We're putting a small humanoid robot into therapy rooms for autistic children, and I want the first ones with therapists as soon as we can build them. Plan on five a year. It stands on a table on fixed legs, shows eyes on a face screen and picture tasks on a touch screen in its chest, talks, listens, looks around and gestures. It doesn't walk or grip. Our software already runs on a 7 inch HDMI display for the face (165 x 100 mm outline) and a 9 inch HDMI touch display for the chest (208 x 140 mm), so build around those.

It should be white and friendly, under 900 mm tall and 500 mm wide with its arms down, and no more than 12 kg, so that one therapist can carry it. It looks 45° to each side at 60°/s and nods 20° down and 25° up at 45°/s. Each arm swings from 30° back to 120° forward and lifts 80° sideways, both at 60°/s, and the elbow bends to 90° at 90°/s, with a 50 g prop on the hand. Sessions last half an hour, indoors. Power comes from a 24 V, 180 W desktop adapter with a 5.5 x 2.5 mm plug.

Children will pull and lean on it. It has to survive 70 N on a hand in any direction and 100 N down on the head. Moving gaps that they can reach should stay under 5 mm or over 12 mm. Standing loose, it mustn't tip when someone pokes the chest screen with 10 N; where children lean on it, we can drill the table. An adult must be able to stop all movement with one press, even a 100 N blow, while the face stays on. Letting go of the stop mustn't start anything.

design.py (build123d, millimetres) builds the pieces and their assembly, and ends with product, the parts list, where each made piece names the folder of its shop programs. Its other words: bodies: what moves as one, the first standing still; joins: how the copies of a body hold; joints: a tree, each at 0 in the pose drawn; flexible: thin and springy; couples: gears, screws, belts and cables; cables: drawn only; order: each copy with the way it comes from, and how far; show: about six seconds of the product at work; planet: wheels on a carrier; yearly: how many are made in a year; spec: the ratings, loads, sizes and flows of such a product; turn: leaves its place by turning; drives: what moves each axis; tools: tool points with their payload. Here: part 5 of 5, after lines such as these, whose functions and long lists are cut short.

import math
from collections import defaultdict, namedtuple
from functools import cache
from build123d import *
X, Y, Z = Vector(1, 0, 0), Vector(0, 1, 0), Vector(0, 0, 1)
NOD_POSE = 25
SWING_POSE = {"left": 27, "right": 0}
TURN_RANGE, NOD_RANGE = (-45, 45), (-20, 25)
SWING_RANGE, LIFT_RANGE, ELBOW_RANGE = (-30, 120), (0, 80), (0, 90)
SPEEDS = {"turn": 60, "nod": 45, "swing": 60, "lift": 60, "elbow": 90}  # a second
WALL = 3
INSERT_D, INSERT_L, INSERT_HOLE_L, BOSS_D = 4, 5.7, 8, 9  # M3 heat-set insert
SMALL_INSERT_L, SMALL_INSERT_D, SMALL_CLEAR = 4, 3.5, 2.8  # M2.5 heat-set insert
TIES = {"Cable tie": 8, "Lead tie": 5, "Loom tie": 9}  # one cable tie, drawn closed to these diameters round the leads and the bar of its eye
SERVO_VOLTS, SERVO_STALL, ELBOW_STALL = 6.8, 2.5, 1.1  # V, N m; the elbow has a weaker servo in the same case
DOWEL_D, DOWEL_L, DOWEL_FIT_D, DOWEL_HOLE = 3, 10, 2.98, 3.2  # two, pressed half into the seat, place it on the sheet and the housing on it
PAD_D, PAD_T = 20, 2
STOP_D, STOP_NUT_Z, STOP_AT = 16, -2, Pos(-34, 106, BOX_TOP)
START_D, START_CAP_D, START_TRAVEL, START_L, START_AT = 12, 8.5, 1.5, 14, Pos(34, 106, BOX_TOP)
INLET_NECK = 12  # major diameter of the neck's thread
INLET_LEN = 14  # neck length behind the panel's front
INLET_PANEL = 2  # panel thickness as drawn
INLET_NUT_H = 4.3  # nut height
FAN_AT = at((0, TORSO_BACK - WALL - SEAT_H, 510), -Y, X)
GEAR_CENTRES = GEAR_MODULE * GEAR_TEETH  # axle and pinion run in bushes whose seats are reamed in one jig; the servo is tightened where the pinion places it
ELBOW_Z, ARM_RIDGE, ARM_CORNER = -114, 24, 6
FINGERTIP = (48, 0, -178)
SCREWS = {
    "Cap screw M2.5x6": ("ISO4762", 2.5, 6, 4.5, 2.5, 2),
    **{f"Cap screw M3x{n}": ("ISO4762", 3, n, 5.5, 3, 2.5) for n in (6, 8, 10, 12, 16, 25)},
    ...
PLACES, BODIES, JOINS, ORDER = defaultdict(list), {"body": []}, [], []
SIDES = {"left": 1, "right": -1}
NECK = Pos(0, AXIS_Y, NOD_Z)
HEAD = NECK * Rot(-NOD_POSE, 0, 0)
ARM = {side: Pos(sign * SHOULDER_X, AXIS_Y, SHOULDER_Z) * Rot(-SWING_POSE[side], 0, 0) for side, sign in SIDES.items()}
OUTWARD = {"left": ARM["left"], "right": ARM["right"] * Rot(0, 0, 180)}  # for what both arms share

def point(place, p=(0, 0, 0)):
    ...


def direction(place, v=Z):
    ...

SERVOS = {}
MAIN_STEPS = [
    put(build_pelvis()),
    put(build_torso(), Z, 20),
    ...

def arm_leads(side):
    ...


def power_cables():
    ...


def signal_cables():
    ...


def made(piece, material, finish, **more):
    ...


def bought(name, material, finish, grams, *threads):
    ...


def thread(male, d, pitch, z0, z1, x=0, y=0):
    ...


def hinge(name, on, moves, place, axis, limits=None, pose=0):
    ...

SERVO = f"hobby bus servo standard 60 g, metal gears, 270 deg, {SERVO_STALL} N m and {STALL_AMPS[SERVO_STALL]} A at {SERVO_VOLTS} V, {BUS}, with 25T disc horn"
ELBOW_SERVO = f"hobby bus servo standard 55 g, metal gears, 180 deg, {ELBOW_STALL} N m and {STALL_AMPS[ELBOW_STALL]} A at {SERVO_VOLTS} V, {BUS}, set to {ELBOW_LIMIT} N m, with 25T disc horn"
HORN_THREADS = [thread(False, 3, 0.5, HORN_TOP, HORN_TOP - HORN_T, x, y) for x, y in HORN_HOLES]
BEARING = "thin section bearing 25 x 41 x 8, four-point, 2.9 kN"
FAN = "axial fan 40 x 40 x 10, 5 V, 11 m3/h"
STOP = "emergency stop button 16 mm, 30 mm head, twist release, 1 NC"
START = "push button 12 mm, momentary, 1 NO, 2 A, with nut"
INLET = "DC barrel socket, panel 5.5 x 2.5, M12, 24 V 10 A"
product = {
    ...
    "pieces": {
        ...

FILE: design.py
        **{piece: made(piece, "aluminium 6061-T6", "aluminium") for piece in ("Leg post", "Pillar", "Strut", "Spindle", "Bearing seat", "Trunnion")},
        **{piece: made(piece, "brass C360", "brass") for piece in ("Nod gear", "Nod pinion")},
        **{piece: made(piece, "foam", "black rubber") for piece in ("Chest foam", "Face foam")},
        "Servo board": made("Servo board", "FR4", "green plastic"),
        **{name: {"bought": f"{standard} {'' if standard == 'TAPPING' else 'M'}{d}x{length}"} for name, (standard, d, length, *_) in SCREWS.items()},
        "Insert M3": {"bought": f"INSERT M3x{INSERT_L}"},
        "Insert M2.5": {"bought": f"INSERT M2.5x{SMALL_INSERT_L}"},
        "Lock nut": {"bought": "ISO10511 M3"},
        "Washer": {"bought": "ISO7089 M3"},
        "Dowel": {"bought": f"ISO2338 {DOWEL_D}x{DOWEL_L}"},
        "Rubber pad": {"bought": f"FOOT {PAD_D}x{PAD_T}"},
        "Pivot bush": bought("flanged plain bush 4 x 5.5 x 4, flange 9.5, plastic", "filled pa6 with solid lubricant", "light grey plastic", 0.1),
        "Axle bush": bought("flanged plain bush 6 x 8 x 6, flange 12, plastic", "filled pa6 with solid lubricant", "light grey plastic", 0.3),
        "Circlip": {**bought("shaft circlip DIN 471 25 x 1.2, groove 23.9 x 1.3", "spring steel", "blackened spring steel", 1.8), "flexible": True},
        "Grommet": bought("slit nylon snap bush for a 12.7 mm hole, bore 9.5", "pa6", "black plastic", 0.3),
        **{kind: {**bought("cable tie 2.5 x 100, nylon, 80 N", "pa66", "natural white nylon", 0.3), "flexible": True} for kind in TIES},
        "Ring terminal": bought("bare crimp ring terminal for an M3 stud", "copper", "tin", 0.6),
        "Servo case": bought(SERVO, "pa6, glass-filled", "black plastic", 59),
        "Servo output": bought(SERVO, "aluminium", "aluminium", 4, *HORN_THREADS),
        "Elbow servo case": bought(ELBOW_SERVO, "pa6, glass-filled", "black plastic", 54),
        "Elbow servo output": bought(ELBOW_SERVO, "aluminium", "aluminium", 4, *HORN_THREADS),
        "Bearing outer ring": bought(BEARING, "bearing steel", "ground steel", 17.4),
        "Bearing inner ring": bought(BEARING, "bearing steel", "ground steel", 13.6),
        "Bearing balls": bought(BEARING, "steel balls in a brass cage", "brass", 4.5),
        "Face display": bought("7 inch HDMI display 1024 x 600, 5 V 2.5 W", "glass", "#10131a plastic", 200),
        "Chest display": bought("9 inch HDMI touch display 1280 x 800, 5 V 4 W", "glass", "#08080c plastic", 350),
        "Computer": bought("single-board computer 85 x 56 with two HDMI outputs and heat sink, 5 V 7 W", "FR4", "green plastic", 55),
        "Amplifier": bought("I2S sound module with microphone input and 2 x 3 W amplifier, 5 V", "FR4", "blue plastic", 12),
        "Servo supply": bought("step-down converter module 24 V to 6.8 V 20 A, fused input", "FR4", "blue plastic", 95),
        "Logic supply": bought("step-down converter module 24 V to 5 V 5 A, fused input", "FR4", "blue plastic", 25),
        "Speaker": bought("loudspeaker with 40 mm square frame, 4 ohm, 3 W", "steel", "black plastic", 44),
        "Microphone": bought("electret microphone 9.7 mm with leads, -44 dB", "aluminium", "aluminium", 0.7),
        "Fan frame": bought(FAN, "pbt, glass-filled", "black plastic", 9.9),
        "Fan rotor": bought(FAN, "pbt, glass-filled, on a steel ring magnet", "dark grey plastic", 6.8),

        "Stop body": bought(STOP, "pa6", "black plastic", 5, thread(True, STOP_D, 1, -9.5, -0.5)),
        "Stop head": bought(STOP, "pa6", "red plastic", 6),
        "Stop nut": bought(STOP, "pa6", "grey plastic", 1.5, thread(False, STOP_D, 1, STOP_NUT_Z - 4, STOP_NUT_Z)),
        "Stop contacts": bought(STOP, "pa6", "grey plastic", 5),
        "Start body": bought(START, "pa6", "black plastic", 2.5, thread(True, START_D, 0.75, -START_L, -0.5)),
        "Start cap": bought(START, "pa6", "blue plastic", 0.4),
        "Start nut": bought(START, "brass, nickel-plated", "nickel", 1.2, thread(False, START_D, 0.75, -WALL - 2.5, -WALL)),
        "Inlet body": bought(INLET, "pa6, glass-filled", "black plastic", 2, thread(True, INLET_NECK, 1, -INLET_LEN, 0)),
        "Inlet metal": bought(INLET, "brass, nickel-plated", "nickel", 0.55),
        "Inlet nut": bought(INLET, "brass, nickel-plated", "nickel", 2.1, thread(False, INLET_NECK, 1, -INLET_PANEL - INLET_NUT_H, -INLET_PANEL)),
        "Power switch": bought("round rocker switch, hole 20, on-off, 10 A 250 V", "pa6", "black plastic", 5.7),
    },
    "bodies": BODIES,
    "joins": JOINS,
    "joints": [
        hinge("turn", "body", "neck", NECK, Z, TURN_RANGE),
        hinge("nod", "neck", "head", NECK, -X, NOD_RANGE, NOD_POSE),
        hinge("nod pinion", "head", "nod pinion", HEAD * Pos(0, 0, GEAR_CENTRES), -X),
        *(joint for side in SIDES for joint in (
            hinge(f"{side} swing", "body", f"{side} shoulder", ARM[side], -X, SWING_RANGE, SWING_POSE[side]),
            hinge(f"{side} lift", f"{side} shoulder", f"{side} upper arm", OUTWARD[side], -Y, LIFT_RANGE),
            hinge(f"{side} elbow", f"{side} upper arm", f"{side} forearm", ARM[side] * Pos(0, 0, ELBOW_Z), -X, ELBOW_RANGE))),
        hinge("fan", "body", "fan", FAN_AT, Z),  # it runs whenever the computer does, and is no axis
        {"name": "stop button", "type": "slide", "on": "body", "moves": "stop button", "at": point(STOP_AT), "axis": direction(STOP_AT, -Z), "range": [0, 4]},
        {"name": "start button", "type": "slide", "on": "body", "moves": "start button", "at": point(START_AT), "axis": direction(START_AT, -Z), "range": [0, START_TRAVEL]},
    ],
    "couples": [{"follows": "nod pinion", "drive": "nod", "ratio": 1, "between": ["Nod pinion-1", "Nod gear-1"], "planet": True}],  # the pinion, on the head, rolls round the gear on the post
    # A hobby servo bears a third of its stall torque for long; each move is sent to it with its speed.
    "drives": [{"joint": joint, "by": pair, "rated": round(stall / 3, 2), "peak": stall, "speed": SPEEDS[joint.split()[-1]]}
               for joint, pair in SERVOS.items() for stall in [ELBOW_STALL if "elbow" in joint else SERVO_STALL]],
    "tools": [{"on": f"{side.title()} forearm-1", "at": point(OUTWARD[side] * Pos(0, 0, ELBOW_Z), FINGERTIP), "payload_kg": 0.05} for side in SIDES],
    # Rails. 24 V 7.5 A: a current-limited mains adapter outside, inlet, power switch, both converters; they draw 6.5 A with all servos stalled.
    # 6.8 V 20 A: servo supply, 2.5 mm2 wires, then on the servo board a 20 A fuse and a 30 A relay, then for each servo a keyed 3 A socket behind a resettable fuse that guards its lead.
    #   All eight stalled draw 6 x 2.6 + 2 x 1.15 = 17.9 A. A servo that is held over its rated torque for 2 s, or passes 70 C, goes limp by itself and reports it. None has a brake.
    #   Stop circuit, behind its own 0.5 A fuse: the stop button's contact, then the start button with a hold relay's contact beside it, then both relays' coils.
    #   The stop cuts all servos and leaves the screens on; they stay off when it is released, and after power-on, until the start button is pressed.
    #   The servos wake limp. The computer reads their angles over the bus (sockets: CHANNELS), and moves them from there at SPEEDS.
    # 5 V 5 A: logic supply to computer, both displays and amplifier; the fan hangs on the computer's header.
    # Signals: computer to servo board (UART for the servos' bus, and the rail's state), to both displays (slim round HDMI; USB for touch), to the amplifier (I2S), which has speakers and microphone;
    #   a wire ties the servo board's ground to the frame.
    # Leads end in plugs or screw terminals at the boards, and those of the arms' and the head's servos part again beside the servo. Every way passes its plug;
    #   the elbow's lead is laid into its guide, and the head's loom into its chute, from the side. A sleeve is drawn as a cable round its cores; plugs are not drawn
    "cables": [core for cores in (*power_cables(), *signal_cables(), *arm_leads("left"), *arm_leads("right")) for core in cores],
    "order": ORDER + MAIN_STEPS,
    "show": [
        {"move": {"nod": -25, "turn": 30, "left swing": -27, "right swing": 50, "right elbow": 60}, "seconds": 1},
        {"move": {"right swing": 100, "right lift": 20, "turn": 0}, "seconds": 1},
        {"move": {"right lift": 50, "right elbow": 20, "turn": -30}, "seconds": 0.6},
        {"move": {"right swing": 20, "right lift": 0, "right elbow": 80, "left swing": -7, "left elbow": 80, "nod": -45, "turn": 0}, "seconds": 1.5},
        {"move": {"left lift": 60, "right lift": 60, "left elbow": 20, "right elbow": 20, "nod": -15}, "seconds": 1.2},
        {"move": {"left lift": 0, "right lift": 0, "left elbow": 0, "right elbow": 0, "left swing": 0, "right swing": 0, "nod": 0}, "seconds": 1.2},
    ],
    "spec": {"grams": 8500, "volts": 24, "watts": 180, "loads": [*({"on": "Right forearm-1", "newtons": 70, "way": way, "at": point(OUTWARD["right"] * Pos(0, 0, ELBOW_Z), FINGERTIP)} for way in ([0, 0, -1], [0, 1, 0], [1, 0, 0])),
                                                                 {"on": "Head housing-1", "newtons": 100, "way": [0, 0, -1]}, {"on": "Stop body-1", "newtons": 100, "way": [0, 0, -1]}]},
}
